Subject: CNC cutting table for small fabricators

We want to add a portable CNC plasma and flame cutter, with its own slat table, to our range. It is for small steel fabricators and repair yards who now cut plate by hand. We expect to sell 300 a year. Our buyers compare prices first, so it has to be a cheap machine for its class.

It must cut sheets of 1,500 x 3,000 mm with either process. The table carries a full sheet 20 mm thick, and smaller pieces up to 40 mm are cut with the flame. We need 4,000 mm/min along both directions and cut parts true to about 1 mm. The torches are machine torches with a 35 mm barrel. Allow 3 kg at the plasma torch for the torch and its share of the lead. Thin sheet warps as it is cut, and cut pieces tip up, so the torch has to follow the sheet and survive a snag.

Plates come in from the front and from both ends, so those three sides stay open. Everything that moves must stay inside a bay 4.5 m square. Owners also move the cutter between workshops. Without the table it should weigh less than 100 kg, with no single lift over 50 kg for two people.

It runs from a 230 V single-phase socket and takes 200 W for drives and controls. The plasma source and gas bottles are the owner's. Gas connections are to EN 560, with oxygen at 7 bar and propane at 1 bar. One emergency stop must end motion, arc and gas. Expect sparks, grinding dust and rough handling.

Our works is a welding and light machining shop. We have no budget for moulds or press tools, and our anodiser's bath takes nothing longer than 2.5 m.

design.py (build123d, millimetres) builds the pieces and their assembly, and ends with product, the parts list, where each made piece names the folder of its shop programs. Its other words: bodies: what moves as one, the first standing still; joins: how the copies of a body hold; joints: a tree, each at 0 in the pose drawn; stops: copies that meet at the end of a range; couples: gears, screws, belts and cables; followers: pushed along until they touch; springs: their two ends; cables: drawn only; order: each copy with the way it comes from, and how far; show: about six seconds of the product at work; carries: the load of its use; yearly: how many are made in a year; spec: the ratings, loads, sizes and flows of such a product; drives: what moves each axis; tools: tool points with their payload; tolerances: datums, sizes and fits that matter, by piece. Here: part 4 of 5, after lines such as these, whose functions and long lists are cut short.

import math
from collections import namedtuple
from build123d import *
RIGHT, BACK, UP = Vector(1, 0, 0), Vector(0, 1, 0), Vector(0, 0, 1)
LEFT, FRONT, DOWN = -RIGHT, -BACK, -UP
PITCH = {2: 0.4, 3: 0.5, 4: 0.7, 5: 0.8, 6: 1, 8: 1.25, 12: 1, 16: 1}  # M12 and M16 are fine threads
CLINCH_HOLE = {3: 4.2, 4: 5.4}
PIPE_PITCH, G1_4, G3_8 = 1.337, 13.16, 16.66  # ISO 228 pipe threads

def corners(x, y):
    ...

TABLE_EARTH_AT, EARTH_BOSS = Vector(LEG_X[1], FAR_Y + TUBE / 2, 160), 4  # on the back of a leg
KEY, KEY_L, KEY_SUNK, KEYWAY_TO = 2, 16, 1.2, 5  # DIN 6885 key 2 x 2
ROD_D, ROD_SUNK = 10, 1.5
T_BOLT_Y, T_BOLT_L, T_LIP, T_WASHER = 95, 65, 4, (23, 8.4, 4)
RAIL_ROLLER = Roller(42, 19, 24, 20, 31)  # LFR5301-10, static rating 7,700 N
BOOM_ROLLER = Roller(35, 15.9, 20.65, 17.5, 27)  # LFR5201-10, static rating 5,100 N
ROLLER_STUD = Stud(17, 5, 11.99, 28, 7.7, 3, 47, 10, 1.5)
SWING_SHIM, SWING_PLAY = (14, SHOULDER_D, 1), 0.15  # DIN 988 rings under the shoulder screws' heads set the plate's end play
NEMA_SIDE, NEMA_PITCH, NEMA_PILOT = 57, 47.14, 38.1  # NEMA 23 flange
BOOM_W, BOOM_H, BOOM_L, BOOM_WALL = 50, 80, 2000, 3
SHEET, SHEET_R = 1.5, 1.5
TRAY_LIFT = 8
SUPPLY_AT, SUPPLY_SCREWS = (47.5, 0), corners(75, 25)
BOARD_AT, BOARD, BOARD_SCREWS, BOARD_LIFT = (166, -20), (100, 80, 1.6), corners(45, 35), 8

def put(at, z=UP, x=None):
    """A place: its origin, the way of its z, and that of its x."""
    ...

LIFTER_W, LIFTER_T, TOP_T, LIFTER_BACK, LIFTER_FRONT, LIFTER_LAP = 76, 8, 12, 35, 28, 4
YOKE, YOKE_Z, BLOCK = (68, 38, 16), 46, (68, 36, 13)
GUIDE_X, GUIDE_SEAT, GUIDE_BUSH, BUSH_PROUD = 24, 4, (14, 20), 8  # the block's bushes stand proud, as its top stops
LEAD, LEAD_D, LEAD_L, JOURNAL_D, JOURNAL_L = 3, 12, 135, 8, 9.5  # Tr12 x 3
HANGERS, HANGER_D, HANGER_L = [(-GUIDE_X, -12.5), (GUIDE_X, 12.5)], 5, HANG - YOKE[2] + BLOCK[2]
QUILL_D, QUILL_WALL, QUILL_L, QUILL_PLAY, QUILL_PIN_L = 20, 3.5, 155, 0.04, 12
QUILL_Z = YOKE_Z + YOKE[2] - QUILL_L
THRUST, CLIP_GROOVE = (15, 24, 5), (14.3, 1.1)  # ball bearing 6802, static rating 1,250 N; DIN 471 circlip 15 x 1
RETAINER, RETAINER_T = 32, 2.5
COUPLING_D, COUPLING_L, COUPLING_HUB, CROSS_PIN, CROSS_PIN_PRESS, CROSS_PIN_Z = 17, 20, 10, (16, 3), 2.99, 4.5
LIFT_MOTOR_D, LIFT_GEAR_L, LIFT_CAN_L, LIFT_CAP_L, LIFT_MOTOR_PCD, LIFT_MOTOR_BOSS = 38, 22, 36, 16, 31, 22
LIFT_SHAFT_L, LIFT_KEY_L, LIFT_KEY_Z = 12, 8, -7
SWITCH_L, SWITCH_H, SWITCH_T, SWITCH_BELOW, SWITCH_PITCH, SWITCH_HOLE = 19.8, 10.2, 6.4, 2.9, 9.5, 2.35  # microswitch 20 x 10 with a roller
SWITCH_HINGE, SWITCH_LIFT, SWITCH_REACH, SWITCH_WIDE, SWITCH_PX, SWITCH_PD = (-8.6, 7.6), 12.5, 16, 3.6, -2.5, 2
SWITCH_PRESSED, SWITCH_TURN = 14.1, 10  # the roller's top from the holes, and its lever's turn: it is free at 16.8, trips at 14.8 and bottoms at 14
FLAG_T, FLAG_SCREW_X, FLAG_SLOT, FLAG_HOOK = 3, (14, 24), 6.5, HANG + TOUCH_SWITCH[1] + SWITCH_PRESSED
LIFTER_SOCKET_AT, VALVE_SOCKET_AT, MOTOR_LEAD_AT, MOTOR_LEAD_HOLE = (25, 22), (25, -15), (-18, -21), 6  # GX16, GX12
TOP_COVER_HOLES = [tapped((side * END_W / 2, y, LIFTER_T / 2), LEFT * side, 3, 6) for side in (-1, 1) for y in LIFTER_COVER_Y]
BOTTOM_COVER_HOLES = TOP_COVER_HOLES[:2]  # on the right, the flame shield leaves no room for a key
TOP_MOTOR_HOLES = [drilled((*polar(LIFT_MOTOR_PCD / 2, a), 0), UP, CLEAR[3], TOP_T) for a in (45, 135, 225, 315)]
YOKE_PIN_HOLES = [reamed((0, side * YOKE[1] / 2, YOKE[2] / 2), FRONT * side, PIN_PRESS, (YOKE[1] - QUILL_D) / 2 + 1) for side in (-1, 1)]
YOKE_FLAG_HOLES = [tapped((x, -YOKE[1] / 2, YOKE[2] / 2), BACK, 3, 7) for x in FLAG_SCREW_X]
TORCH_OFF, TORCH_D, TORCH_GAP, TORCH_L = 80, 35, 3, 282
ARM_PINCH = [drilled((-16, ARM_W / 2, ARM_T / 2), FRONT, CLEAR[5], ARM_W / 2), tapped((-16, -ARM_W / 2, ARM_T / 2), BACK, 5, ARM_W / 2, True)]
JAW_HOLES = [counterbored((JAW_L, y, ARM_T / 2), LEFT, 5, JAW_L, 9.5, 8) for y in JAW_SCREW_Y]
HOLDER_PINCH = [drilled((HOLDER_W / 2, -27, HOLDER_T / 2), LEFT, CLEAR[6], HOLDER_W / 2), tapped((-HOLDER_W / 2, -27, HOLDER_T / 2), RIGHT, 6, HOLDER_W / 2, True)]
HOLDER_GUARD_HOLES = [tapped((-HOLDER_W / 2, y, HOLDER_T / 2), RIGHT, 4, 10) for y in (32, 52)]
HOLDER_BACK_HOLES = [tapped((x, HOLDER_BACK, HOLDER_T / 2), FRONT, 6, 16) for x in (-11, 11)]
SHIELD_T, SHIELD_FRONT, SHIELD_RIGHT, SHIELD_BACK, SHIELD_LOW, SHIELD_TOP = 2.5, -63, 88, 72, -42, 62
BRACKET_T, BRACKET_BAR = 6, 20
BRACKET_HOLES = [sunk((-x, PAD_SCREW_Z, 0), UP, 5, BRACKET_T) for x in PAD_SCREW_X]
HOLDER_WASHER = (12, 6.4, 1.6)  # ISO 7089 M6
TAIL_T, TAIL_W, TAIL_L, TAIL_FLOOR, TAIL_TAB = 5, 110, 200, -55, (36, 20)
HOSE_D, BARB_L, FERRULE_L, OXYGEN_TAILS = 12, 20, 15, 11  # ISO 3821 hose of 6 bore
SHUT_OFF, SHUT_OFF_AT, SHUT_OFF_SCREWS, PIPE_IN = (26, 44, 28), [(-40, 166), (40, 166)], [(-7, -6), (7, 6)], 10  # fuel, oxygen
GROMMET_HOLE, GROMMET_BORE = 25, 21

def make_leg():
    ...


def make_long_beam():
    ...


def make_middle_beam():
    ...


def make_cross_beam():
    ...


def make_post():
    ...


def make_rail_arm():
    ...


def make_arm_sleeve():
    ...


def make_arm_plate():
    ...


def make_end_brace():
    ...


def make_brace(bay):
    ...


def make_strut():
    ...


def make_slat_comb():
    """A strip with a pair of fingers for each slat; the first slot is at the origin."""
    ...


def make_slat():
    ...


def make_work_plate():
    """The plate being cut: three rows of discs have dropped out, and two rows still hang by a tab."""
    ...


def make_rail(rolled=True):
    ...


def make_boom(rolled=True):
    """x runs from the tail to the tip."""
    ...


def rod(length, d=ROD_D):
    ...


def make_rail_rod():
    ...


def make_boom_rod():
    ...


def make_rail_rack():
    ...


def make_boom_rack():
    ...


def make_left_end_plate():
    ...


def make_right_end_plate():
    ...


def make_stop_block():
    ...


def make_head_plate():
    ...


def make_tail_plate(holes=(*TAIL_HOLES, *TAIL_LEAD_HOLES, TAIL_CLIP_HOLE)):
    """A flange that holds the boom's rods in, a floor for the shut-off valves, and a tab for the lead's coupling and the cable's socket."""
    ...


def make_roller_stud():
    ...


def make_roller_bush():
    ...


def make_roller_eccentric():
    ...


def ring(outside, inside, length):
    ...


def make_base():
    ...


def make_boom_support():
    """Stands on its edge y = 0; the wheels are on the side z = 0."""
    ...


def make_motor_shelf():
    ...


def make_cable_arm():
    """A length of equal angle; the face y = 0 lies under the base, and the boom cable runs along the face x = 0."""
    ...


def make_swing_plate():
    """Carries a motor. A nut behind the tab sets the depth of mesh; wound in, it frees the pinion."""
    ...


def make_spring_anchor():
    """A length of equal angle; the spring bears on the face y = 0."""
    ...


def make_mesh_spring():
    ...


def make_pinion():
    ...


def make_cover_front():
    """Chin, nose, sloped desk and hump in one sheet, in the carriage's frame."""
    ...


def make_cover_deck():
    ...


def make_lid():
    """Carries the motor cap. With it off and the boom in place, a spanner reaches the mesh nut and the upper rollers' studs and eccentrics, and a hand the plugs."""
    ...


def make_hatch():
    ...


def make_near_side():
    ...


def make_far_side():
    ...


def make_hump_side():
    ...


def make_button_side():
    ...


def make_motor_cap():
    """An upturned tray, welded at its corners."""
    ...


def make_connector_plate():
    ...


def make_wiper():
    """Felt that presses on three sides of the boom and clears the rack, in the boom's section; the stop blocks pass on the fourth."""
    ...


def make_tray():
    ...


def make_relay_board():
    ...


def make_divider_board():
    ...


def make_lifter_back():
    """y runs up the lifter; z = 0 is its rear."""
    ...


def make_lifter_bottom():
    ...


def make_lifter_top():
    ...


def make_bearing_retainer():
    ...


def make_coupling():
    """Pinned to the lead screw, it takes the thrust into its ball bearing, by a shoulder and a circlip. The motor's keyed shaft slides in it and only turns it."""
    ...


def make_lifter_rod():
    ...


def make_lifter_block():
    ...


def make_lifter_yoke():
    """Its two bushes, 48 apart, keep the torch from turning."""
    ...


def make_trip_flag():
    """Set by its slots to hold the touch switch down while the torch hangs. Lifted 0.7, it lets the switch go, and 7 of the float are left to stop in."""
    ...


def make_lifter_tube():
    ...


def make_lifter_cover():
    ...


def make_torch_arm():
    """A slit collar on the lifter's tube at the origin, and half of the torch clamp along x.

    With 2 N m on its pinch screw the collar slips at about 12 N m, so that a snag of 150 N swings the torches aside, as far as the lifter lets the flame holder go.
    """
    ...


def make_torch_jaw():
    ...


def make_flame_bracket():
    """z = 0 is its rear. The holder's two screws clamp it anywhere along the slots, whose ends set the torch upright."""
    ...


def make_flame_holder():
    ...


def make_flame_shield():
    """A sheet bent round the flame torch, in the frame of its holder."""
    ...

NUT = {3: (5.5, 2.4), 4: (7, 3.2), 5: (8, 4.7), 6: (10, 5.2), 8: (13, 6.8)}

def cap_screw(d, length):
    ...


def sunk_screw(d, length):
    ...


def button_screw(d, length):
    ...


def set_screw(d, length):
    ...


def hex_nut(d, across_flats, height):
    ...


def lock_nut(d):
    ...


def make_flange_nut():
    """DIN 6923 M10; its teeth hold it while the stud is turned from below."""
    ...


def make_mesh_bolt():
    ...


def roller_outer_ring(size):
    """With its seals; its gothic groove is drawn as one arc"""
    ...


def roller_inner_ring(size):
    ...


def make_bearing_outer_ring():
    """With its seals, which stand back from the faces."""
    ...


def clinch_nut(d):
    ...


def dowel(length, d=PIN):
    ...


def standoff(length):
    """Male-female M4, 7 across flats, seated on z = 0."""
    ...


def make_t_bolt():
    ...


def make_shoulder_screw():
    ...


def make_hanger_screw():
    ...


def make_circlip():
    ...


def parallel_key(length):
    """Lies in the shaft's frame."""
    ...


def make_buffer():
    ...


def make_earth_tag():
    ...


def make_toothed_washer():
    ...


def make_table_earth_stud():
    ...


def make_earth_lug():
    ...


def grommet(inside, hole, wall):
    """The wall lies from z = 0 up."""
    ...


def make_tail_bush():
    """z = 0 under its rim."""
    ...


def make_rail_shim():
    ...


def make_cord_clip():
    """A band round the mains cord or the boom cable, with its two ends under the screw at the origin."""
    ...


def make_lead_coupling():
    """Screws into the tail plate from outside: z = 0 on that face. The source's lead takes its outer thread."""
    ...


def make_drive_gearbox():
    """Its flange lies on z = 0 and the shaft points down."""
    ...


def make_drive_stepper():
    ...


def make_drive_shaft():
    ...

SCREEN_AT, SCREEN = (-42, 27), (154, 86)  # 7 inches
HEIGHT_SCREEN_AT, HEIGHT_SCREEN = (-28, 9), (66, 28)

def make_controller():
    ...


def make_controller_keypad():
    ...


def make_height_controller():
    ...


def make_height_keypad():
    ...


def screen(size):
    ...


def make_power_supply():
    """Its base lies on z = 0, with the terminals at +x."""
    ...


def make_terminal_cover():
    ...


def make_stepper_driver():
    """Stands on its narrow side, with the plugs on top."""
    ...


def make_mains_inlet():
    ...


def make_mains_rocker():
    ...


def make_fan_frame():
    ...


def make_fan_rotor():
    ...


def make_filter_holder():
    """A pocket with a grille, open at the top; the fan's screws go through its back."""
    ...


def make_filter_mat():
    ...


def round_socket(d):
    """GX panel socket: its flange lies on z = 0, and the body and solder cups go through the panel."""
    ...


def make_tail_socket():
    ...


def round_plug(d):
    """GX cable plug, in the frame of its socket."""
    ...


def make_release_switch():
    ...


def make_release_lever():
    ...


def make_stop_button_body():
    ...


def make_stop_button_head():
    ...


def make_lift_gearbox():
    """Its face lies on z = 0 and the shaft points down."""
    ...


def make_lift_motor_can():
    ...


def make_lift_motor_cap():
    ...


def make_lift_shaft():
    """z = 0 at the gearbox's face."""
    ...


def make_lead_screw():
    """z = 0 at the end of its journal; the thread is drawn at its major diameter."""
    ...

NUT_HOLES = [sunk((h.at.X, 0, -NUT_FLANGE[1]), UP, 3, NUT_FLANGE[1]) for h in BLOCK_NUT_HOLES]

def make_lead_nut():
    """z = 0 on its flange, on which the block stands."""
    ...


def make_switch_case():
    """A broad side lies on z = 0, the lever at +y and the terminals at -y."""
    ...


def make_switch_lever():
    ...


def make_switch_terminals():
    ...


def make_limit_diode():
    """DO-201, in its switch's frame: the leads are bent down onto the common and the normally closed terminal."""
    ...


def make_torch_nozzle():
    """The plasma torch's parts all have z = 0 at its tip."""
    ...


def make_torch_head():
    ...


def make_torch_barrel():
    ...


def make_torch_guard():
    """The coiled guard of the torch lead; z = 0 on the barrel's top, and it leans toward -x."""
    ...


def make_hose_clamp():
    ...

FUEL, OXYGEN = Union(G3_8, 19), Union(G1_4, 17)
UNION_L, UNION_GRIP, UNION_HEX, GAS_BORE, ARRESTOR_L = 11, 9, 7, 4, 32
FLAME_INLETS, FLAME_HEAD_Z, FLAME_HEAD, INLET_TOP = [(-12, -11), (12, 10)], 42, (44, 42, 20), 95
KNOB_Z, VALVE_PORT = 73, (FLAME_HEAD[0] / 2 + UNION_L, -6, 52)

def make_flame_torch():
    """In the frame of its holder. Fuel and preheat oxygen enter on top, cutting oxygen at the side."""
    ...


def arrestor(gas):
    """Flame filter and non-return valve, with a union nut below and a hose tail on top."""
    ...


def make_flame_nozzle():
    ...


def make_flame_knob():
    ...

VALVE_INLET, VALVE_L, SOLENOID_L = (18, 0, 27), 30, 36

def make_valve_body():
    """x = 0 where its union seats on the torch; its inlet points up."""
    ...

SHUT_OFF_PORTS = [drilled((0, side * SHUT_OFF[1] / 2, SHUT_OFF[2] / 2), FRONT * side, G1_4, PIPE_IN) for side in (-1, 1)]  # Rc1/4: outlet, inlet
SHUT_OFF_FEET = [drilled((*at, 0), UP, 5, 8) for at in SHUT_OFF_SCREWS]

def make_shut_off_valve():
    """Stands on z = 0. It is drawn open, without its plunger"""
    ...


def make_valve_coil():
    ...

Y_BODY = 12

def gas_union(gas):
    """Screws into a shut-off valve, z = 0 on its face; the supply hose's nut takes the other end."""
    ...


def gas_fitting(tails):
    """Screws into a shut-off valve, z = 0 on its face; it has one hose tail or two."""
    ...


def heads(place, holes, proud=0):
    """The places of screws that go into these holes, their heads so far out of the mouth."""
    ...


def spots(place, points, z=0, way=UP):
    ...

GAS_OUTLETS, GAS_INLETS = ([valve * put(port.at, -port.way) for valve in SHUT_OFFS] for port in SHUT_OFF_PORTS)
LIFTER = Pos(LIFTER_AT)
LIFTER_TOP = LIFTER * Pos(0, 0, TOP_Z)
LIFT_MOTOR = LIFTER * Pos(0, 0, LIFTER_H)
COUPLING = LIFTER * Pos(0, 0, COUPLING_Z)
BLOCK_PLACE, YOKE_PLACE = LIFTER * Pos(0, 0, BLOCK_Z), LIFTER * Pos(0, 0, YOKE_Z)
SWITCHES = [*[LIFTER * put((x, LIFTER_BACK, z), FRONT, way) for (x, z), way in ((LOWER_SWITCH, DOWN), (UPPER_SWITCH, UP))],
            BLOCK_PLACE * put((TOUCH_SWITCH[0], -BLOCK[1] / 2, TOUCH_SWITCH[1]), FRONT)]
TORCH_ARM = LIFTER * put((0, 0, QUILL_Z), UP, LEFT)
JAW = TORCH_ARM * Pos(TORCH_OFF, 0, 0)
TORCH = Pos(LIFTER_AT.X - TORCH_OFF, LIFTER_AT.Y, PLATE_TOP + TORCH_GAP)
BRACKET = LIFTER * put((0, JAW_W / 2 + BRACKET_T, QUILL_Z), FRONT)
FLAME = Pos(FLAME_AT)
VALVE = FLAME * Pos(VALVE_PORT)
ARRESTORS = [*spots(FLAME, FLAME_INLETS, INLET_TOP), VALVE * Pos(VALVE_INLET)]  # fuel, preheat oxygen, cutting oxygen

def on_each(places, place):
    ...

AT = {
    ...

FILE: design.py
    "Motor grommet": spots(LIFTER_TOP, [MOTOR_LEAD_AT]),
    "Lift gearbox": [LIFT_MOTOR],
    "Lift motor can": [LIFT_MOTOR * Pos(0, 0, LIFT_GEAR_L)],
    "Lift motor cap": [LIFT_MOTOR * Pos(0, 0, LIFT_GEAR_L + LIFT_CAN_L)],
    "Lift shaft": [LIFT_MOTOR],
    "Lift key": [LIFT_MOTOR * Pos(0, 0, LIFT_KEY_Z)],
    "Lift motor screw": heads(LIFTER_TOP, TOP_MOTOR_HOLES, RETAINER_T),
    "Coupling": [COUPLING],
    "Coupling pin": [COUPLING * put((0, CROSS_PIN[0] / 2, CROSS_PIN_Z), FRONT)],
    "Bearing outer ring": [LIFTER_TOP],
    "Bearing inner ring": [LIFTER_TOP],

    "Circlip": [LIFTER_TOP * Pos(0, 0, THRUST[2] + 0.05)],
    "Bearing retainer": [LIFTER_TOP * Pos(0, 0, -RETAINER_T)],
    "Lead screw": [COUPLING * Pos(0, 0, JOURNAL_L)],
    "Lead nut": [BLOCK_PLACE],
    "Lead nut screw": heads(BLOCK_PLACE, NUT_HOLES),
    "Lifter block": [BLOCK_PLACE],
    "Lifter yoke": [YOKE_PLACE],
    "Hanger screw": spots(YOKE_PLACE, HANGERS, YOKE[2]),
    "Rod bush": [place * Pos(x, 0, z) for place, z in ((BLOCK_PLACE, BLOCK[2] + BUSH_PROUD - GUIDE_BUSH[1]), (YOKE_PLACE, 0)) for x in (-GUIDE_X, GUIDE_X)],
    "Lifter tube": [LIFTER * Pos(0, 0, QUILL_Z)],
    "Tube pin": [YOKE_PLACE * put(h.at + h.way * QUILL_PIN_L, -h.way) for h in YOKE_PIN_HOLES],
    "Trip flag": [YOKE_PLACE * put((0, -YOKE[1] / 2, 0), FRONT)],
    "Flag screw": heads(YOKE_PLACE, YOKE_FLAG_HOLES, FLAG_T),
    "Switch case": SWITCHES,
    "Switch lever": [*SWITCHES[:2], SWITCHES[2] * Pos(*SWITCH_HINGE) * Rot(0, 0, -SWITCH_TURN) * Pos(*SWITCH_HINGE).inverse()],
    "Switch terminals": SWITCHES,
    "Limit diode": SWITCHES[:2],
    "Switch screw": [switch * Pos(side * SWITCH_PITCH / 2, 0, SWITCH_T) for switch in SWITCHES for side in (-1, 1)],
    "Lifter socket": spots(LIFT_MOTOR, [LIFTER_SOCKET_AT]),
    "Lifter plug": spots(LIFT_MOTOR, [LIFTER_SOCKET_AT]),
    "Valve socket": spots(LIFT_MOTOR, [VALVE_SOCKET_AT]),
    "Valve plug": spots(LIFT_MOTOR, [VALVE_SOCKET_AT]),
    "Lifter cover": [LIFTER],
    "Lifter cover screw": heads(LIFTER, BOTTOM_COVER_HOLES, SHEET) + heads(LIFTER_TOP, TOP_COVER_HOLES, SHEET),
    # torches
    "Torch arm": [TORCH_ARM],
    "Arm pinch screw": heads(TORCH_ARM, ARM_PINCH[:1]),
    "Torch jaw": [JAW],
    "Jaw screw": heads(JAW, JAW_HOLES),
    "Torch nozzle": [TORCH],
    "Torch head": [TORCH],
    "Torch barrel": [TORCH],
    "Torch lead guard": [TORCH * Pos(0, 0, TORCH_L)],
    "Flame bracket": [BRACKET],
    "Bracket screw, thread lock": heads(BRACKET, BRACKET_HOLES),
    "Flame holder": [FLAME],
    "Holder washer": heads(FLAME, HOLDER_BACK_HOLES, BRACKET_T),
    "Holder screw": heads(FLAME, HOLDER_BACK_HOLES, BRACKET_T + HOLDER_WASHER[2]),
    "Holder pinch screw": heads(FLAME, HOLDER_PINCH[:1]),
    "Flame shield": [FLAME],
    "Shield screw": heads(FLAME, HOLDER_GUARD_HOLES, SHIELD_T),
    "Flame torch": [FLAME],
    "Flame nozzle": [FLAME],
    "Flame knob": [FLAME * put(Vector(*at, KNOB_Z) + way * out, way) for at, way, out in zip(FLAME_INLETS, (LEFT, FRONT), (17 / math.sqrt(3), 17 / 2))],
    "Oxygen valve": [VALVE],
    "Valve coil": [VALVE * put((VALVE_L, 0, 0), RIGHT)],
    "Fuel arrestor": ARRESTORS[:1],
    "Oxygen arrestor": ARRESTORS[1:],
    "Hose clamp": [*on_each(ARRESTORS, Pos(0, 0, ARRESTOR_L)), GAS_OUTLETS[0] * Pos(0, 0, UNION_HEX), *[GAS_OUTLETS[1] * Pos(side * OXYGEN_TAILS, 0, UNION_HEX + Y_BODY) for side in (-1, 1)]],
}


def copies(places, piece):
    return [place * piece for place in places]


if __name__ == "__main__":
    assembly = Compound(children=[
        *copies(AT["Leg"], make_leg()),  # Leg
        *copies(AT["Long beam"], make_long_beam()),  # Long beam
        *copies(AT["Middle beam"], make_middle_beam()),  # Middle beam
        *copies(AT["Cross beam"], make_cross_beam()),  # Cross beam
        *copies(AT["End brace"], make_end_brace()),  # End brace
        *copies(AT["Brace A"], make_brace(0)),  # Brace A
        *copies(AT["Brace B"], make_brace(1)),  # Brace B
        *copies(AT["Brace C"], make_brace(2)),  # Brace C
        *copies(AT["Brace D"], make_brace(3)),  # Brace D
        *copies(AT["Post"], make_post()),  # Post
        *copies(AT["Rail arm"], make_rail_arm()),  # Rail arm
        *copies(AT["Arm sleeve"], make_arm_sleeve()),  # Arm sleeve
        *copies(AT["Arm plate"], make_arm_plate()),  # Arm plate
        *copies(AT["Strut"], make_strut()),  # Strut
        *copies(AT["Slat comb"], make_slat_comb()),  # Slat comb
        *copies(AT["Slat"], make_slat()),  # Slat
        *copies(AT["Work plate"], make_work_plate()),  # Work plate
        *copies(AT["Rail"], make_rail()),  # Rail
        *copies(AT["Rail rod"], make_rail_rod()),  # Rail rod
        *copies(AT["Rail rack"], make_rail_rack()),  # Rail rack
        *copies(AT["Rail rack screw"], sunk_screw(5, 25)),  # Rail rack screw
        *copies(AT["Rail rack nut"], hex_nut(5, *NUT[5])),  # Rail rack nut
        *copies(AT["Rail shim"], make_rail_shim()),  # Rail shim
        *copies(AT["T-bolt"], make_t_bolt()),  # T-bolt
        *copies(AT["T-bolt washer"], ring(*T_WASHER)),  # T-bolt washer
        *copies(AT["T-bolt nut"], lock_nut(8)),  # T-bolt nut
        *copies(AT["Table earth stud"], make_table_earth_stud()),  # Table earth stud
        *copies(AT["Earth lug"], make_earth_lug()),  # Earth lug
        *copies(AT["Table earth nut"], lock_nut(8)),  # Table earth nut
        *copies(AT["Left end plate"], make_left_end_plate()),  # Left end plate
        *copies(AT["Right end plate"], make_right_end_plate()),  # Right end plate
        *copies(AT["End plate screw"], cap_screw(6, 16)),  # End plate screw
        *copies(AT["Buffer"], make_buffer()),  # Buffer
        *copies(AT["Base"], make_base()),  # Base
        *copies(AT["Boom support"], make_boom_support()),  # Boom support
        *copies(AT["Support dowel"], dowel(16)),  # Support dowel
        *copies(AT["Support screw"], sunk_screw(5, 20)),  # Support screw
        *copies(AT["Motor shelf"], make_motor_shelf()),  # Motor shelf
        *copies(AT["Shelf screw"], cap_screw(5, 20)),  # Shelf screw
        *copies(AT["Stop block"], make_stop_block()),  # Stop block
        *copies(AT["Stop screw"], cap_screw(5, 16)),  # Stop screw
        *copies(AT["Roller outer ring"], roller_outer_ring(RAIL_ROLLER)),  # Roller outer ring
        *copies(AT["Roller inner ring"], roller_inner_ring(RAIL_ROLLER)),  # Roller inner ring
        *copies(AT["Boom roller outer ring"], roller_outer_ring(BOOM_ROLLER)),  # Boom roller outer ring
        *copies(AT["Boom roller inner ring"], roller_inner_ring(BOOM_ROLLER)),  # Boom roller inner ring
        *copies(AT["Roller stud"], make_roller_stud()),  # Roller stud
        *copies(AT["Roller bush"], make_roller_bush()),  # Roller bush
        *copies(AT["Roller eccentric"], make_roller_eccentric()),  # Roller eccentric
        *copies(AT["Roller nut"], make_flange_nut()),  # Roller nut
        *copies(AT["Swing plate"], make_swing_plate()),  # Swing plate
        *copies(AT["Drive gearbox"], make_drive_gearbox()),  # Drive gearbox
        *copies(AT["Drive stepper"], make_drive_stepper()),  # Drive stepper
        *copies(AT["Drive shaft"], make_drive_shaft()),  # Drive shaft
        *copies(AT["Gearbox screw"], sunk_screw(5, 12)),  # Gearbox screw
        *copies(AT["Pinion"], make_pinion()),  # Pinion
        *copies(AT["Pinion key"], parallel_key(KEY_L)),  # Pinion key
        *copies(AT["Pinion set screw"], set_screw(4, 4)),  # Pinion set screw
        *copies(AT["Shoulder screw"], make_shoulder_screw()),  # Shoulder screw
        *copies(AT["Swing shim"], ring(*SWING_SHIM)),  # Swing shim
        *copies(AT["Spring anchor"], make_spring_anchor()),  # Spring anchor
        *copies(AT["Anchor screw"], cap_screw(5, 16)),  # Anchor screw
        *copies(AT["Mesh bolt"], make_mesh_bolt()),  # Mesh bolt
        *copies(AT["Mesh nut"], lock_nut(6)),  # Mesh nut
        *copies(AT["Mesh spring"], make_mesh_spring()),  # Mesh spring
        *copies(AT["Tray"], make_tray()),  # Tray
        *copies(AT["Tray standoff"], standoff(TRAY_LIFT)),  # Tray standoff
        *copies(AT["Tray screw"], button_screw(4, 6)),  # Tray screw
        *copies(AT["Power supply"], make_power_supply()),  # Power supply
        *copies(AT["Terminal cover"], make_terminal_cover()),  # Terminal cover
        *copies(AT["Supply screw"], button_screw(4, 5)),  # Supply screw
        *copies(AT["Stepper driver"], make_stepper_driver()),  # Stepper driver
        *copies(AT["Driver nut"], clinch_nut(4)),  # Driver nut
        *copies(AT["Driver screw"], button_screw(4, 8)),  # Driver screw
        *copies(AT["Board standoff"], ring(CLINCH_HOLE[3], 3, BOARD_LIFT)),  # Board standoff
        *copies(AT["Relay board"], make_relay_board()),  # Relay board
        *copies(AT["Divider board"], make_divider_board()),  # Divider board
        *copies(AT["Board screw"], button_screw(3, 6)),  # Board screw
        *copies(AT["Cover front"], make_cover_front()),  # Cover front
        *copies(AT["Cover deck"], make_cover_deck()),  # Cover deck
        *copies(AT["Near side"], make_near_side()),  # Near side
        *copies(AT["Far side"], make_far_side()),  # Far side
        *copies(AT["Hump side"], make_hump_side()),  # Hump side
        *copies(AT["Button side"], make_button_side()),  # Button side
        *copies(AT["Motor cap"], make_motor_cap()),  # Motor cap
        *copies(AT["Lid"], make_lid()),  # Lid
        *copies(AT["Lid nut"], clinch_nut(4)),  # Lid nut
        *copies(AT["Lid screw"], button_screw(4, 8)),  # Lid screw
        *copies(AT["Hatch"], make_hatch()),  # Hatch
        *copies(AT["Hatch nut"], clinch_nut(4)),  # Hatch nut
        *copies(AT["Hatch screw"], button_screw(4, 8)),  # Hatch screw
        *copies(AT["Contact washer"], make_toothed_washer()),  # Contact washer
        *copies(AT["Wiper"], make_wiper()),  # Wiper
        *copies(AT["Cover screw"], button_screw(4, 10)),  # Cover screw
        *copies(AT["Controller"], make_controller()),  # Controller
        *copies(AT["Controller keypad"], make_controller_keypad()),  # Controller keypad
        *copies(AT["Controller screen"], screen(SCREEN)),  # Controller screen
        *copies(AT["Controller nut"], clinch_nut(4)),  # Controller nut
        *copies(AT["Controller screw"], button_screw(4, 14)),  # Controller screw
        *copies(AT["Height controller"], make_height_controller()),  # Height controller
        *copies(AT["Height keypad"], make_height_keypad()),  # Height keypad
        *copies(AT["Height screen"], screen(HEIGHT_SCREEN)),  # Height screen
        *copies(AT["Height controller nut"], clinch_nut(3)),  # Height controller nut
        *copies(AT["Height controller screw"], button_screw(3, 8)),  # Height controller screw
        *copies(AT["Stop button"], make_stop_button_body()),  # Stop button
        *copies(AT["Stop button head"], make_stop_button_head()),  # Stop button head
        *copies(AT["Stop button nut"], hex_nut(22, 27, 5)),  # Stop button nut
        *copies(AT["Connector plate"], make_connector_plate()),  # Connector plate
        *copies(AT["Connector plate nut"], clinch_nut(4)),  # Connector plate nut
        *copies(AT["Connector plate screw"], button_screw(4, 8)),  # Connector plate screw
        *copies(AT["Mains inlet"], make_mains_inlet()),  # Mains inlet
        *copies(AT["Mains rocker"], make_mains_rocker()),  # Mains rocker
        *copies(AT["Inlet screw"], button_screw(3, 10)),  # Inlet screw
        *copies(AT["Inlet nut"], hex_nut(3, *NUT[3])),  # Inlet nut
        *copies(AT["Cord clip"], make_cord_clip()),  # Cord clip
        *copies(AT["Cord clip nut"], clinch_nut(4)),  # Cord clip nut
        *copies(AT["Cord clip screw"], button_screw(4, 8)),  # Cord clip screw
        *copies(AT["Fan frame"], make_fan_frame()),  # Fan frame
        *copies(AT["Fan rotor"], make_fan_rotor()),  # Fan rotor
        *copies(AT["Filter holder"], make_filter_holder()),  # Filter holder
        *copies(AT["Filter mat"], make_filter_mat()),  # Filter mat
        *copies(AT["Fan screw"], button_screw(4, 35)),  # Fan screw
        *copies(AT["Fan nut"], lock_nut(4)),  # Fan nut
        *copies(AT["Arc voltage socket"], round_socket(16)),  # Arc voltage socket
        *copies(AT["Arc start socket"], round_socket(16)),  # Arc start socket
        *copies(AT["Socket nut"], hex_nut(16, 19, 3)),  # Socket nut
        *copies(AT["Boom socket"], round_socket(20)),  # Boom socket
        *copies(AT["Boom socket nut"], hex_nut(20, 23, 3)),  # Boom socket nut
        *copies(AT["Boom plug"], round_plug(20)),  # Boom plug
        *copies(AT["Release switch"], make_release_switch()),  # Release switch
        *copies(AT["Release lever"], make_release_lever()),  # Release lever
        *copies(AT["Release switch nut"], hex_nut(12, 15, 2.5)),  # Release switch nut
        *copies(AT["Earth stud"], rod(12, 4)),  # Earth stud
        *copies(AT["Earth tag"], make_earth_tag()),  # Earth tag
        *copies(AT["Earth washer"], make_toothed_washer()),  # Earth washer
        *copies(AT["Earth nut"], hex_nut(4, *NUT[4])),  # Earth nut
        *copies(AT["Cable arm"], make_cable_arm()),  # Cable arm
        *copies(AT["Cable arm screw, thread lock"], cap_screw(5, 16)),  # Cable arm screw, thread lock
        *copies(AT["Cable clip"], make_cord_clip()),  # Cable clip
        *copies(AT["Cable clip screw, thread lock"], button_screw(4, 8)),  # Cable clip screw, thread lock
        *copies(AT["Boom"], make_boom()),  # Boom
        *copies(AT["Boom rod"], make_boom_rod()),  # Boom rod
        *copies(AT["Boom rack"], make_boom_rack()),  # Boom rack
        *copies(AT["Boom rack screw"], sunk_screw(5, 25)),  # Boom rack screw
        *copies(AT["Boom rack nut"], hex_nut(5, *NUT[5])),  # Boom rack nut
        *copies(AT["Grommet"], grommet(GROMMET_BORE, GROMMET_HOLE, BOOM_WALL)),  # Grommet
        *copies(AT["Tail plate"], make_tail_plate()),  # Tail plate
        *copies(AT["Tail screw"], cap_screw(6, 20)),  # Tail screw
        *copies(AT["Tail bush"], make_tail_bush()),  # Tail bush
        *copies(AT["Shut-off valve"], make_shut_off_valve()),  # Shut-off valve
        *copies(AT["Shut-off coil"], make_valve_coil()),  # Shut-off coil
        *copies(AT["Shut-off screw"], cap_screw(5, 12)),  # Shut-off screw
        *copies(AT["Fuel union"], gas_union(FUEL)),  # Fuel union
        *copies(AT["Oxygen union"], gas_union(OXYGEN)),  # Oxygen union
        *copies(AT["Fuel fitting"], gas_fitting([0])),  # Fuel fitting
        *copies(AT["Oxygen fitting"], gas_fitting([-OXYGEN_TAILS, OXYGEN_TAILS])),  # Oxygen fitting
        *copies(AT["Lead coupling"], make_lead_coupling()),  # Lead coupling
        *copies(AT["Tail socket"], make_tail_socket()),  # Tail socket
        *copies(AT["Head plate"], make_head_plate()),  # Head plate
        *copies(AT["Head screw"], sunk_screw(6, 20)),  # Head screw
        *copies(AT["Lifter back"], make_lifter_back()),  # Lifter back
        *copies(AT["Lifter bolt"], cap_screw(6, 14)),  # Lifter bolt
        *copies(AT["Lifter bottom"], make_lifter_bottom()),  # Lifter bottom
        *copies(AT["Lifter top"], make_lifter_top()),  # Lifter top
        *copies(AT["Lifter plate screw"], sunk_screw(4, 16)),  # Lifter plate screw
        *copies(AT["Lifter rod"], make_lifter_rod()),  # Lifter rod
        *copies(AT["Tube bush"], ring(24.045, QUILL_D + 0.03, LIFTER_T)),  # Tube bush
        *copies(AT["Motor grommet"], grommet(4, MOTOR_LEAD_HOLE, TOP_T)),  # Motor grommet
        *copies(AT["Lift gearbox"], make_lift_gearbox()),  # Lift gearbox
        *copies(AT["Lift motor can"], make_lift_motor_can()),  # Lift motor can
        *copies(AT["Lift motor cap"], make_lift_motor_cap()),  # Lift motor cap
        *copies(AT["Lift shaft"], make_lift_shaft()),  # Lift shaft
        *copies(AT["Lift key"], parallel_key(LIFT_KEY_L)),  # Lift key
        *copies(AT["Lift motor screw"], cap_screw(3, 20)),  # Lift motor screw
        *copies(AT["Coupling"], make_coupling()),  # Coupling
        *copies(AT["Coupling pin"], dowel(*CROSS_PIN)),  # Coupling pin
        *copies(AT["Bearing outer ring"], make_bearing_outer_ring()),  # Bearing outer ring
        *copies(AT["Bearing inner ring"], ring(18, THRUST[0], THRUST[2])),  # Bearing inner ring
        *copies(AT["Circlip"], make_circlip()),  # Circlip
        *copies(AT["Bearing retainer"], make_bearing_retainer()),  # Bearing retainer
        *copies(AT["Lead screw"], make_lead_screw()),  # Lead screw
        *copies(AT["Lead nut"], make_lead_nut()),  # Lead nut
        *copies(AT["Lead nut screw"], sunk_screw(3, 12)),  # Lead nut screw
        *copies(AT["Lifter block"], make_lifter_block()),  # Lifter block
        *copies(AT["Lifter yoke"], make_lifter_yoke()),  # Lifter yoke
        *copies(AT["Hanger screw"], make_hanger_screw()),  # Hanger screw
        *copies(AT["Rod bush"], ring(GUIDE_BUSH[0] + 0.04, ROD_D + 0.04, GUIDE_BUSH[1])),  # Rod bush
        *copies(AT["Lifter tube"], make_lifter_tube()),  # Lifter tube
        *copies(AT["Tube pin"], dowel(QUILL_PIN_L)),  # Tube pin
        *copies(AT["Trip flag"], make_trip_flag()),  # Trip flag
        *copies(AT["Flag screw"], cap_screw(3, 8)),  # Flag screw
        *copies(AT["Switch case"], make_switch_case()),  # Switch case
        *copies(AT["Switch lever"], make_switch_lever()),  # Switch lever
        *copies(AT["Switch terminals"], make_switch_terminals()),  # Switch terminals
        *copies(AT["Limit diode"], make_limit_diode()),  # Limit diode
        *copies(AT["Switch screw"], cap_screw(2, 10)),  # Switch screw
        *copies(AT["Lifter socket"], round_socket(16)),  # Lifter socket
        *copies(AT["Lifter plug"], round_plug(16)),  # Lifter plug
        *copies(AT["Valve socket"], round_socket(12)),  # Valve socket
        *copies(AT["Valve plug"], round_plug(12)),  # Valve plug
        *copies(AT["Lifter cover"], make_lifter_cover()),  # Lifter cover
        *copies(AT["Lifter cover screw"], button_screw(3, 6)),  # Lifter cover screw
        *copies(AT["Torch arm"], make_torch_arm()),  # Torch arm
        *copies(AT["Arm pinch screw"], cap_screw(5, 30)),  # Arm pinch screw
        *copies(AT["Torch jaw"], make_torch_jaw()),  # Torch jaw
        *copies(AT["Jaw screw"], cap_screw(5, 25)),  # Jaw screw
        *copies(AT["Torch nozzle"], make_torch_nozzle()),  # Torch nozzle
        *copies(AT["Torch head"], make_torch_head()),  # Torch head
        *copies(AT["Torch barrel"], make_torch_barrel()),  # Torch barrel
        *copies(AT["Torch lead guard"], make_torch_guard()),  # Torch lead guard
        *copies(AT["Flame bracket"], make_flame_bracket()),  # Flame bracket
        *copies(AT["Bracket screw, thread lock"], sunk_screw(5, 16)),  # Bracket screw, thread lock
        *copies(AT["Flame holder"], make_flame_holder()),  # Flame holder
        *copies(AT["Holder washer"], ring(*HOLDER_WASHER)),  # Holder washer
        *copies(AT["Holder screw"], cap_screw(6, 20)),  # Holder screw
        *copies(AT["Holder pinch screw"], cap_screw(6, 35)),  # Holder pinch screw
        *copies(AT["Flame shield"], make_flame_shield()),  # Flame shield
        *copies(AT["Shield screw"], button_screw(4, 10)),  # Shield screw
        *copies(AT["Flame torch"], make_flame_torch()),  # Flame torch
        *copies(AT["Flame nozzle"], make_flame_nozzle()),  # Flame nozzle
        *copies(AT["Flame knob"], make_flame_knob()),  # Flame knob
        *copies(AT["Oxygen valve"], make_valve_body()),  # Oxygen valve
        *copies(AT["Valve coil"], make_valve_coil()),  # Valve coil
        *copies(AT["Fuel arrestor"], arrestor(FUEL)),  # Fuel arrestor
        *copies(AT["Oxygen arrestor"], arrestor(OXYGEN)),  # Oxygen arrestor
        *copies(AT["Hose clamp"], make_hose_clamp()),  # Hose clamp
    ])


# ================================================================ product
def made(folder, material, finish, **more):
    return {"folder": folder, "material": material, "finish": finish, **more}


def unit(name, material, finish, grams, **more):
    return {"bought": name, "material": material, "finish": finish, "grams": grams, **more}


def thread(male, d, start, end, pitch=None):
    return {"male": male, "d": d, "pitch": pitch or PITCH[d], "from": list(start), "to": list(end)}


def pipe(male, d, start, run):
    return thread(male, d, start, Vector(start) + run, PIPE_PITCH)


def standoff_threads(length):
    return [thread(True, 4, (0, 0, -1.5 * PITCH[4]), (0, 0, -8)), thread(False, 4, (0, 0, length), (0, 0, length - 6.5))]


def stud_thread(size):
    return [thread(True, size.thread, (0, 0, size.journal + size.relief), (0, 0, size.length), size.pitch)]


def socket_threads(d):
    return [thread(True, d, (0, 0, 0), (0, 0, -8), 1), thread(True, d, (0, 0, 2), (0, 0, 7), 1)]


def every(*pieces):
    return [f"{piece}-{k + 1}" for piece in pieces for k in range(len(AT[piece]))]


def some(piece, *numbers):
    return [f"{piece}-{n}" for n in numbers]


def share(piece, k, of):
    """The k-th of so many equal shares of a piece's copies."""
    count = len(AT[piece]) // of
    return every(piece)[k * count:(k + 1) * count]


def point(place, x=0, y=0, z=0):
    return list((place * Pos(x, y, z)).position)


def way(place, local=UP):
    return list((place * Pos(local)).position - place.position)


STEEL, ALUMINIUM = "mild steel S235", "aluminium 6061-T6"
RED, ORANGE, BLACK_ALUMINIUM = "#a5301f paint", "#e08a24 paint", "black anodised"
TRACK_ROLLER = "track roller bearing LFR5301-10-2RS, 12 x 42 x 19, grooved for a 10 mm rod"
SMALL_TRACK_ROLLER = "track roller bearing LFR5201-10-2RS, 12 x 35 x 15.9, grooved for a 10 mm rod"
THRUST_BEARING = "sealed ball bearing 6802-2RS, 15 x 24 x 5"
TOOTHED_WASHER = "toothed lock washer DIN 6797 A 4.3"
GEARED_STEPPER = "NEMA 23 stepper motor 1.2 N m, 2.8 A, with planetary gearbox 5:1 and keyed shaft 8 x 34"
LIFT_GEAR_MOTOR = "DC motor 38 mm, 24 V 20 W, with planetary gearbox 6:1 and keyed shaft 8, 500 rpm, 0.38 N m"
LEAD_SCREW = "trapezoidal lead screw Tr12 x 3, 135 long, with bronze flange nut"
POWER_SUPPLY = "enclosed power supply 24 V 200 W, 8.8 A, 215 x 115 x 30"
CONTROLLER = "CNC cutting controller with 7 inch screen, 24 V 15 W"
HEIGHT_CONTROLLER = "arc voltage torch height controller with DC motor output, 24 V 5 W"
EMERGENCY_STOP = "emergency stop button 22 mm, 40 mm head, twist release, 3 NC, 24 V 10 A"
MAINS_INLET = "IEC C14 inlet with two-pole switch, 4 A fuse and mains filter, 250 V"
COOLING_FAN = "axial fan 60 x 60 x 25, 24 V 2 W, 38 m3/h"
TOGGLE = "toggle switch 12 mm, on-off, 250 V 6 A"
MICROSWITCH = "subminiature microswitch with lever, roller, 20 x 10, 5 A, solder"
PLASMA_TORCH = "machine plasma torch, air, 100 A, 35 mm at the clamp"
FLAME_TORCH = "machine flame cutting torch, three hoses, barrel 35"
OXYGEN_VALVE = "solenoid valve 2/2 for oxygen, normally closed, EN 560 unions, 24 V 6 W, 15 bar"
SHUT_OFF_VALVE = "solenoid valve 2/2 for oxygen or propane, normally closed, Rc1/4, FKM seals, 24 V 6 W, 15 bar"
ARRESTOR = "flashback arrestor with non-return valve ISO 5175-1, tail for 6 mm hose"
PORT_THREAD = [pipe(True, G1_4, (0, 0, 0), DOWN * PIPE_IN)]

PIECES = {
    # table
    "Leg": made("leg", STEEL, RED),
    "Long beam": made("long_beam", STEEL, RED),
    "Middle beam": made("middle_beam", STEEL, RED),
    "Cross beam": made("cross_beam", STEEL, RED),
    "End brace": made("end_brace", STEEL, RED),
    "Brace A": made("brace_a", STEEL, RED),
    "Brace B": made("brace_b", STEEL, RED),
    "Brace C": made("brace_c", STEEL, RED),
    "Brace D": made("brace_d", STEEL, RED),
    "Post": made("post", STEEL, RED),
    "Rail arm": made("rail_arm", STEEL, RED),
    "Arm sleeve": made("arm_sleeve", STEEL, RED),
    "Arm plate": made("arm_plate", STEEL, RED),
    "Strut": made("strut", STEEL, RED),
    "Slat comb": made("slat_comb", STEEL, RED),
    "Slat": made("slat", STEEL, "dark steel"),
    "Work plate": {"bought": "steel plate 5 mm, the work being cut", "material": STEEL, "finish": "#6b6054 paint", "grams": 69000, "prop": True},
    # rail
    "Rail": made("rail", "aluminium 6063-T6", "aluminium", set=True),
    "Rail rod": made("rail_rod", "hardened shaft steel", "chrome"),
    "Rail rack": made("rail_rack", "steel C45", "dark steel"),
    "Rail rack screw": {"bought": "ISO10642 M5x25"},
    "Rail rack nut": {"bought": "ISO4032 M5"},
    "Rail shim": unit("pack of slotted shims 35 x 30 for M8, leaves of 0.1 to 2", "stainless steel 304", "stainless steel", 20),
    "T-bolt": unit("T-slot bolt DIN 787 M8 x 8 x 65", "steel", "blackened steel", 32, threads=[thread(True, 8, (0, 0, -20), (0, 0, -T_BOLT_L))]),
    "T-bolt washer": unit("heavy washer DIN 6340 8.4 x 23 x 4", "steel", "zinc steel", 11),
    "T-bolt nut": {"bought": "ISO7040 M8"},
    "Table earth stud": unit("earthing stud M8 x 16 with a weld boss", "mild steel S235", "copper", 13, threads=[thread(True, 8, (0, 0, EARTH_BOSS), (0, 0, EARTH_BOSS + 16))]),
    "Earth lug": unit("crimp lug for an M8 earth stud, 10 mm2", "copper", "tin", 6),
    "Table earth nut": {"bought": "ISO7040 M8"},
    "Left end plate": made("left_end_plate", STEEL, "black paint"),
    "Right end plate": made("right_end_plate", STEEL, "grey paint"),
    "End plate screw": {"bought": "ISO4762 M6x16"},
    "Buffer": unit("rubber bump stop 15 x 15 with M4 x 6 stud", "rubber NR", "black rubber", 5, threads=[thread(True, 4, (0, 0, 0), (0, 0, -6))]),
    # carriage frame and wheels
    "Base": made("base", ALUMINIUM, "aluminium"),
    "Boom support": made("boom_support", ALUMINIUM, "aluminium"),
    "Support dowel": {"bought": "ISO2338 4x16"},
    "Support screw": {"bought": "ISO10642 M5x20"},
    "Motor shelf": made("motor_shelf", ALUMINIUM, "aluminium"),
    "Shelf screw": {"bought": "ISO4762 M5x20"},
    "Stop block": made("stop_block", ALUMINIUM, "aluminium"),
    "Stop screw": {"bought": "ISO4762 M5x16"},
    "Roller outer ring": unit(TRACK_ROLLER, "bearing steel 100Cr6", "dark steel", 112),
    "Roller inner ring": unit(TRACK_ROLLER, "bearing steel 100Cr6", "steel", 28),
    "Boom roller outer ring": unit(SMALL_TRACK_ROLLER, "bearing steel 100Cr6", "dark steel", 64),
    "Boom roller inner ring": unit(SMALL_TRACK_ROLLER, "bearing steel 100Cr6", "steel", 16),
    "Roller stud": made("roller_stud", "alloy steel 42CrMo4", "zinc steel", threads=stud_thread(ROLLER_STUD)),
    "Roller bush": made("roller_bush", "free-cutting steel 11SMnPb30", "blackened steel"),
    "Roller eccentric": made("roller_eccentric", "free-cutting steel 11SMnPb30", "blackened steel"),
    "Roller nut": unit("flange nut DIN 6923 M10, serrated, class 10", "steel", "zinc steel", 12, threads=[thread(False, 10, (0, 0, 0), (0, 0, 10), 1.5)]),
    # drive units
    "Swing plate": made("swing_plate", STEEL, "zinc steel"),
    "Drive gearbox": unit(GEARED_STEPPER, "steel", "aluminium", 560, threads=[thread(False, 5, (x, y, 0), (x, y, 10)) for x, y in corners(NEMA_PITCH / 2, NEMA_PITCH / 2)]),
    "Drive stepper": unit(GEARED_STEPPER, "laminated steel", "black paint", 700),
    "Drive shaft": unit(GEARED_STEPPER, "alloy steel 42CrMo4", "steel", 22),
    "Gearbox screw": {"bought": "ISO10642 M5x12"},
    "Pinion": made("pinion", "steel C45", "blackened steel"),
    "Pinion key": unit("parallel key DIN 6885 A 2 x 2 x 16", "steel C45", "steel", 0.5),
    "Pinion set screw": {"bought": "ISO4026 M4x4"},
    "Shoulder screw": unit("shoulder screw 8 x 6, M6, 12.9", "alloy steel", "blackened steel", 9, threads=[thread(True, 6, (0, 0, 0), (0, 0, -9.5))]),
    "Swing shim": unit("pack of shim rings DIN 988 8 x 14, of 0.1 to 1, chosen to leave 0.05 to 0.15 of end play", "steel", "steel", 0.8),
    "Spring anchor": made("spring_anchor", STEEL, "zinc steel"),
    "Anchor screw": {"bought": "ISO4762 M5x16"},
    "Mesh bolt": {"bought": "ISO4017 M6x45"},
    "Mesh nut": {"bought": "ISO7040 M6"},
    "Mesh spring": made("mesh_spring", "spring steel", "steel"),
    # electronics tray
    "Tray": made("tray", "galvanised steel DX51D", "zinc steel"),
    "Tray standoff": unit("male-female hexagon standoff M4 x 8 + 8, 7 across flats, brass", "brass", "brass", 3, threads=standoff_threads(TRAY_LIFT)),
    "Tray screw": {"bought": "ISO7380 M4x6"},

    "Power supply": unit(POWER_SUPPLY, "aluminium", "aluminium", 660, threads=[thread(False, 4, (x, y, 0), (x, y, 4)) for x, y in SUPPLY_SCREWS]),
    "Terminal cover": unit(POWER_SUPPLY, "PC", "clear", 2.6),
    "Supply screw": {"bought": "ISO7380 M4x5"},
    "Stepper driver": unit("microstepping driver 20 to 50 V DC, 4.2 A, 118 x 75 x 34", "aluminium", "black paint", 280),
    "Driver nut": {"bought": "CLINCH M4"},
    "Driver screw": {"bought": "ISO7380 M4x8"},
    "Board standoff": {"bought": "STANDOFF M3x8"},
    "Relay board": made("relay_board", "FR4", "green plastic"),
    "Divider board": made("divider_board", "FR4", "green plastic"),
    "Board screw": {"bought": "ISO7380 M3x6"},
    # cover
    "Cover front": made("cover_front", "steel DC01", ORANGE),
    "Cover deck": made("cover_deck", "steel DC01", ORANGE),
    "Near side": made("near_side", "steel DC01", ORANGE),
    "Far side": made("far_side", "steel DC01", ORANGE),
    "Hump side": made("hump_side", "steel DC01", ORANGE),
    "Button side": made("button_side", "steel DC01", ORANGE),
    "Motor cap": made("motor_cap", "steel DC01", ORANGE),
    "Lid": made("lid", "steel DC01", ORANGE),
    "Lid nut": {"bought": "CLINCH M4"},
    "Lid screw": {"bought": "ISO7380 M4x8"},
    "Hatch": made("hatch", "steel DC01", ORANGE),
    "Hatch nut": {"bought": "CLINCH M4"},
    "Hatch screw": {"bought": "ISO7380 M4x8"},
    "Contact washer": unit(TOOTHED_WASHER, "spring steel", "zinc steel", 0.15),  # bites through the paint, and so earths lid and hatch
    "Wiper": made("wiper", "felt", "black felt"),
    "Cover screw": {"bought": "ISO7380 M4x10"},
    "Controller": unit(CONTROLLER, "ABS V0", "black plastic", 1100),
    "Controller keypad": unit(CONTROLLER, "PET", "#8d9a90 plastic", 45),
    "Controller screen": unit(CONTROLLER, "glass", "#e8ece6 plastic", 120),
    "Controller nut": {"bought": "CLINCH M4"},
    "Controller screw": {"bought": "ISO7380 M4x14"},
    "Height controller": unit(HEIGHT_CONTROLLER, "ABS V0", "dark grey plastic", 320),
    "Height keypad": unit(HEIGHT_CONTROLLER, "PET", "#8d9a90 plastic", 12),
    "Height screen": unit(HEIGHT_CONTROLLER, "glass", "#e8ece6 plastic", 15),
    "Height controller nut": {"bought": "CLINCH M3"},
    "Height controller screw": {"bought": "ISO7380 M3x8"},
    "Stop button": unit(EMERGENCY_STOP, "PA6-GF30 V0", "yellow plastic", 35, threads=[thread(True, 22, (0, 0, 0), (0, 0, -20), 1.5)]),
    "Stop button head": unit(EMERGENCY_STOP, "PC", "red plastic", 12),
    "Stop button nut": unit("panel nut M22 x 1.5", "PA6-GF30", "black plastic", 2, threads=[thread(False, 22, (0, 0, 0), (0, 0, 5), 1.5)]),
    # connector plate
    "Connector plate": made("connector_plate", "galvanised steel DX51D", "zinc steel"),
    "Connector plate nut": {"bought": "CLINCH M4"},
    "Connector plate screw": {"bought": "ISO7380 M4x8"},
    "Mains inlet": unit(MAINS_INLET, "PA6-GF30 V0", "black plastic", 85),
    "Mains rocker": unit(MAINS_INLET, "PC V0", "red plastic", 1),
    "Inlet screw": {"bought": "ISO7380 M3x10"},
    "Inlet nut": {"bought": "ISO4032 M3"},
    "Cord clip": unit("P-clip for an 8 mm mains cord, band 12 wide, PVC-coated steel, M4", "steel", "black plastic", 4),
    "Cord clip nut": {"bought": "CLINCH M4"},
    "Cord clip screw": {"bought": "ISO7380 M4x8"},
    "Fan frame": unit(COOLING_FAN, "PBT-GF30 V0", "black plastic", 35),
    "Fan rotor": unit(COOLING_FAN, "PBT-GF30 V0", "black plastic", 25),
    "Filter holder": unit("slide-in filter holder for a 60 mm fan", "ABS V0", "black plastic", 10),
    "Filter mat": unit("flame-retardant filter mat G3, 64 x 64 x 8", "foam", "dark grey plastic", 1),
    "Fan screw": {"bought": "ISO7380 M4x35"},
    "Fan nut": {"bought": "ISO10511 M4"},
    "Arc voltage socket": unit("round panel socket GX16, 2 pins, 7 A", "zinc", "nickel", 9, threads=socket_threads(16)[:1]),
    "Arc start socket": unit("round panel socket GX16, 4 pins, 5 A", "zinc", "nickel", 9, threads=socket_threads(16)[:1]),
    "Socket nut": unit("panel nut M16 x 1", "brass", "nickel", 3, threads=[thread(False, 16, (0, 0, 0), (0, 0, 3), 1)]),
    "Boom socket": unit("round panel socket GX20, 8 pins, 5 A", "zinc", "nickel", 14, threads=socket_threads(20)),
    "Boom socket nut": unit("panel nut M20 x 1", "brass", "nickel", 4, threads=[thread(False, 20, (0, 0, 0), (0, 0, 3), 1)]),
    "Boom plug": unit("round cable plug GX20, 8 contacts, 5 A", "zinc", "nickel", 26, threads=[thread(False, 20, (0, 0, 2.5), (0, 0, 7), 1)]),
    "Release switch": unit(TOGGLE, "bakelite", "black plastic", 18, threads=[thread(True, 12, (0, 0, -SHEET), (0, 0, 11 - SHEET), 0.75)]),
    "Release lever": unit(TOGGLE, "brass", "nickel", 3),
    "Release switch nut": unit("panel nut M12 x 0.75", "brass", "nickel", 2, threads=[thread(False, 12, (0, 0, 0), (0, 0, 2.5), 0.75)]),
    "Earth stud": {"bought": "STUD M4x12"},
    "Earth tag": unit("bare ring terminal M4, 1.5 mm2", "copper", "tin", 0.8),
    "Earth washer": unit(TOOTHED_WASHER, "spring steel", "zinc steel", 0.15),
    "Earth nut": {"bought": "ISO4032 M4"},
    # cable arm
    "Cable arm": made("cable_arm", ALUMINIUM, "aluminium"),
    "Cable arm screw, thread lock": {"bought": "ISO4762 M5x16"},
    "Cable clip": unit("P-clip 8 mm, band 12 wide, PVC-coated steel, M4", "steel", "black plastic", 4),
    "Cable clip screw, thread lock": {"bought": "ISO7380 M4x8"},
    # boom
    "Boom": made("boom", "aluminium 6063-T6", "aluminium", set=True),
    "Boom rod": made("boom_rod", "hardened shaft steel", "chrome"),
    "Boom rack": made("boom_rack", "steel C45", "steel"),
    "Boom rack screw": {"bought": "ISO10642 M5x25"},
    "Boom rack nut": {"bought": "ISO4032 M5"},
    "Grommet": unit("rubber grommet, hole 25, bore 21, wall 3", "rubber CR", "black rubber", 2),
    "Tail plate": made("tail_plate", STEEL, "black paint"),
    "Tail screw": {"bought": "ISO4762 M6x20"},
    "Tail bush": unit("push-in cable grommet, hole 36, bore 32", "TPE", "black rubber", 2),
    "Shut-off valve": unit(SHUT_OFF_VALVE, "brass", "brass", 240, threads=[*[pipe(False, h.d, h.at, h.way * h.depth) for h in SHUT_OFF_PORTS], *[thread(False, 5, h.at, h.at + UP * h.depth) for h in SHUT_OFF_FEET]]),
    "Shut-off coil": unit(SHUT_OFF_VALVE, "PBT-GF30", "black plastic", 95),
    "Shut-off screw": {"bought": "ISO4762 M5x12"},
    "Fuel union": unit("brass nipple R1/4 with thread sealant, to EN 560 G3/8 left-hand", "brass", "brass", 42, threads=PORT_THREAD),
    "Oxygen union": unit("brass nipple R1/4 with thread sealant, to EN 560 G1/4 right-hand", "brass", "brass", 34, threads=PORT_THREAD),
    "Fuel fitting": unit("brass hose fitting R1/4 with thread sealant, tail for 6 mm hose", "brass", "brass", 28, threads=PORT_THREAD),
    "Oxygen fitting": unit("brass Y hose fitting R1/4 with thread sealant, two tails for 6 mm hose", "brass", "brass", 72, threads=PORT_THREAD),
    "Lead coupling": unit("insulated bulkhead coupling M16 x 1.5 for a plasma torch lead, 100 A", "PA6-GF30 V0", "black plastic", 30, threads=[thread(True, 16, (0, 0, 0), (0, 0, -TAIL_T - 2), 1.5)]),
    "Tail socket": unit("round panel socket GX20, 8 pins, 5 A, with a moulded boot", "zinc", "nickel", 22, threads=socket_threads(20)),
    "Head plate": made("head_plate", STEEL, "black paint"),
    "Head screw": {"bought": "ISO10642 M6x20"},
    # lifter
    "Lifter back": made("lifter_back", ALUMINIUM, BLACK_ALUMINIUM),
    "Lifter bolt": {"bought": "ISO4762 M6x14"},
    "Lifter bottom": made("lifter_bottom", ALUMINIUM, BLACK_ALUMINIUM),
    "Lifter top": made("lifter_top", ALUMINIUM, "aluminium"),
    "Lifter plate screw": {"bought": "ISO10642 M4x16"},
    "Lifter rod": made("lifter_rod", "hardened shaft steel", "chrome"),
    "Tube bush": unit("sintered bronze bush 20 x 24 x 8", "sintered bronze", "bronze", 8),
    "Motor grommet": unit("rubber grommet, hole 6, bore 4, wall 12", "rubber CR", "black rubber", 0.5),
    "Lift gearbox": unit(LIFT_GEAR_MOTOR, "steel", "steel", 140, threads=[thread(False, 3, h.at, h.at + UP * 7) for h in TOP_MOTOR_HOLES]),
    "Lift motor can": unit(LIFT_GEAR_MOTOR, "steel", "black paint", 200),
    "Lift motor cap": unit(LIFT_GEAR_MOTOR, "aluminium", "aluminium", 35),
    "Lift shaft": unit(LIFT_GEAR_MOTOR, "steel C45", "steel", 12),
    "Lift key": unit("parallel key DIN 6885 A 2 x 2 x 8", "steel C45", "steel", 0.25),
    "Lift motor screw": {"bought": "ISO4762 M3x20"},
    "Coupling": made("coupling", "free-cutting steel 11SMnPb30", "blackened steel"),
    "Coupling pin": {"bought": "ISO2338 3x16"},
    "Bearing outer ring": unit(THRUST_BEARING, "bearing steel 100Cr6", "steel", 4.5),
    "Bearing inner ring": unit(THRUST_BEARING, "bearing steel 100Cr6", "steel", 2.8),
    "Circlip": unit("shaft circlip DIN 471 15 x 1, groove 14.3 x 1.1", "spring steel", "blackened steel", 0.7, flexible=True),
    "Bearing retainer": made("bearing_retainer", STEEL, "zinc steel"),
    "Lead screw": unit(LEAD_SCREW, "steel C45", "steel", 95),
    "Lead nut": unit(LEAD_SCREW, "phosphor bronze", "bronze", 37),
    "Lead nut screw": {"bought": "ISO10642 M3x12"},
    "Lifter block": made("lifter_block", ALUMINIUM, BLACK_ALUMINIUM),
    "Lifter yoke": made("lifter_yoke", ALUMINIUM, BLACK_ALUMINIUM),
    "Hanger screw": unit("shoulder screw 5 x 25, M4, 12.9", "alloy steel", "blackened steel", 6, threads=[thread(True, 4, (0, 0, 0), (0, 0, -8))]),
    "Rod bush": unit("sintered bronze bush 10 x 14 x 20", "sintered bronze", "bronze", 10),
    "Lifter tube": made("lifter_tube", "stainless steel 304", "stainless steel"),
    "Tube pin": {"bought": "ISO2338 4x12"},
    "Trip flag": made("trip_flag", STEEL, "zinc steel"),
    "Flag screw": {"bought": "ISO4762 M3x8"},
    "Switch case": unit(MICROSWITCH, "PBT-GF30 V0", "green plastic", 1.3),
    "Switch lever": unit(MICROSWITCH, "stainless spring steel 301", "stainless steel", 0.25),
    "Switch terminals": unit(MICROSWITCH, "brass", "silver", 0.28),
    "Limit diode": unit("Schottky diode SB5100, DO-201, 5 A, 100 V", "copper", "black plastic", 1.1),
    "Switch screw": {"bought": "ISO4762 M2x10"},
    "Lifter socket": unit("round panel socket GX16, 6 pins, 5 A", "zinc", "nickel", 9, threads=socket_threads(16)),
    "Lifter plug": unit("round cable plug GX16, 6 contacts, 5 A", "zinc", "nickel", 18, threads=[thread(False, 16, (0, 0, 2.5), (0, 0, 7))]),
    "Valve socket": unit("round panel socket GX12, 2 pins, 5 A", "zinc", "nickel", 6, threads=socket_threads(12)),
    "Valve plug": unit("round cable plug GX12, 2 contacts, 5 A", "zinc", "nickel", 11, threads=[thread(False, 12, (0, 0, 2.5), (0, 0, 7))]),
    "Lifter cover": made("lifter_cover", "steel DC01", "black paint"),
    "Lifter cover screw": {"bought": "ISO7380 M3x6"},
    # torches
    "Torch arm": made("torch_arm", ALUMINIUM, BLACK_ALUMINIUM),
    "Arm pinch screw": {"bought": "ISO4762 M5x30"},
    "Torch jaw": made("torch_jaw", ALUMINIUM, BLACK_ALUMINIUM),
    "Jaw screw": {"bought": "ISO4762 M5x25"},
    "Torch nozzle": unit(PLASMA_TORCH, "copper", "copper", 20),
    "Torch head": unit(PLASMA_TORCH, "phenolic laminate", "black plastic", 260),
    "Torch barrel": unit(PLASMA_TORCH, "stainless steel 304", "stainless steel", 380),
    "Torch lead guard": unit(PLASMA_TORCH, "spring steel", "dark steel", 70),
    "Flame bracket": made("flame_bracket", STEEL, "blackened steel"),
    "Bracket screw, thread lock": {"bought": "ISO10642 M5x16"},
    "Flame holder": made("flame_holder", ALUMINIUM, BLACK_ALUMINIUM),
    "Holder washer": {"bought": "ISO7089 M6"},
    "Holder screw": {"bought": "ISO4762 M6x20"},
    "Holder pinch screw": {"bought": "ISO4762 M6x35"},
    "Flame shield": made("flame_shield", STEEL, "blackened steel"),
    "Shield screw": {"bought": "ISO7380 M4x10"},
    "Flame torch": unit(FLAME_TORCH, "brass", "brass", 750, threads=[*[pipe(True, gas.thread, (*at, INLET_TOP), DOWN * UNION_L) for at, gas in zip(FLAME_INLETS, (FUEL, OXYGEN))],
                                                                     pipe(True, G1_4, VALVE_PORT, LEFT * UNION_L)]),
    "Flame nozzle": unit(FLAME_TORCH, "copper", "copper", 40),
    "Flame knob": unit(FLAME_TORCH, "brass", "nickel", 20),
    "Oxygen valve": unit(OXYGEN_VALVE, "brass", "brass", 140, threads=[pipe(False, G1_4, (0, 0, 0), LEFT * UNION_GRIP), pipe(True, G1_4, VALVE_INLET, DOWN * UNION_L)]),
    "Valve coil": unit(OXYGEN_VALVE, "PBT-GF30", "black plastic", 95),
    "Fuel arrestor": unit(f"{ARRESTOR}, fuel gas, G3/8 left-hand", "brass", "nickel", 75, threads=[pipe(False, G3_8, (0, 0, 0), DOWN * UNION_GRIP)]),
    "Oxygen arrestor": unit(f"{ARRESTOR}, oxygen, G1/4 right-hand", "brass", "nickel", 72, threads=[pipe(False, G1_4, (0, 0, 0), DOWN * UNION_GRIP)]),
    "Hose clamp": unit("crimp ferrule for 12 mm hose, 15 long", "stainless steel 304", "stainless steel", 4),
}

AXES = ("travel", "reach")
ROLLER_NAMES, WHEEL_NAMES = ([f"{kind} {k}" for k in (1, 2, 3, 4)] for kind in ("rail roller", "boom wheel"))
SWITCH_NAMES = ("lower limit", "upper limit", "touch switch")

BODIES = {
    "frame": every("Rail"),
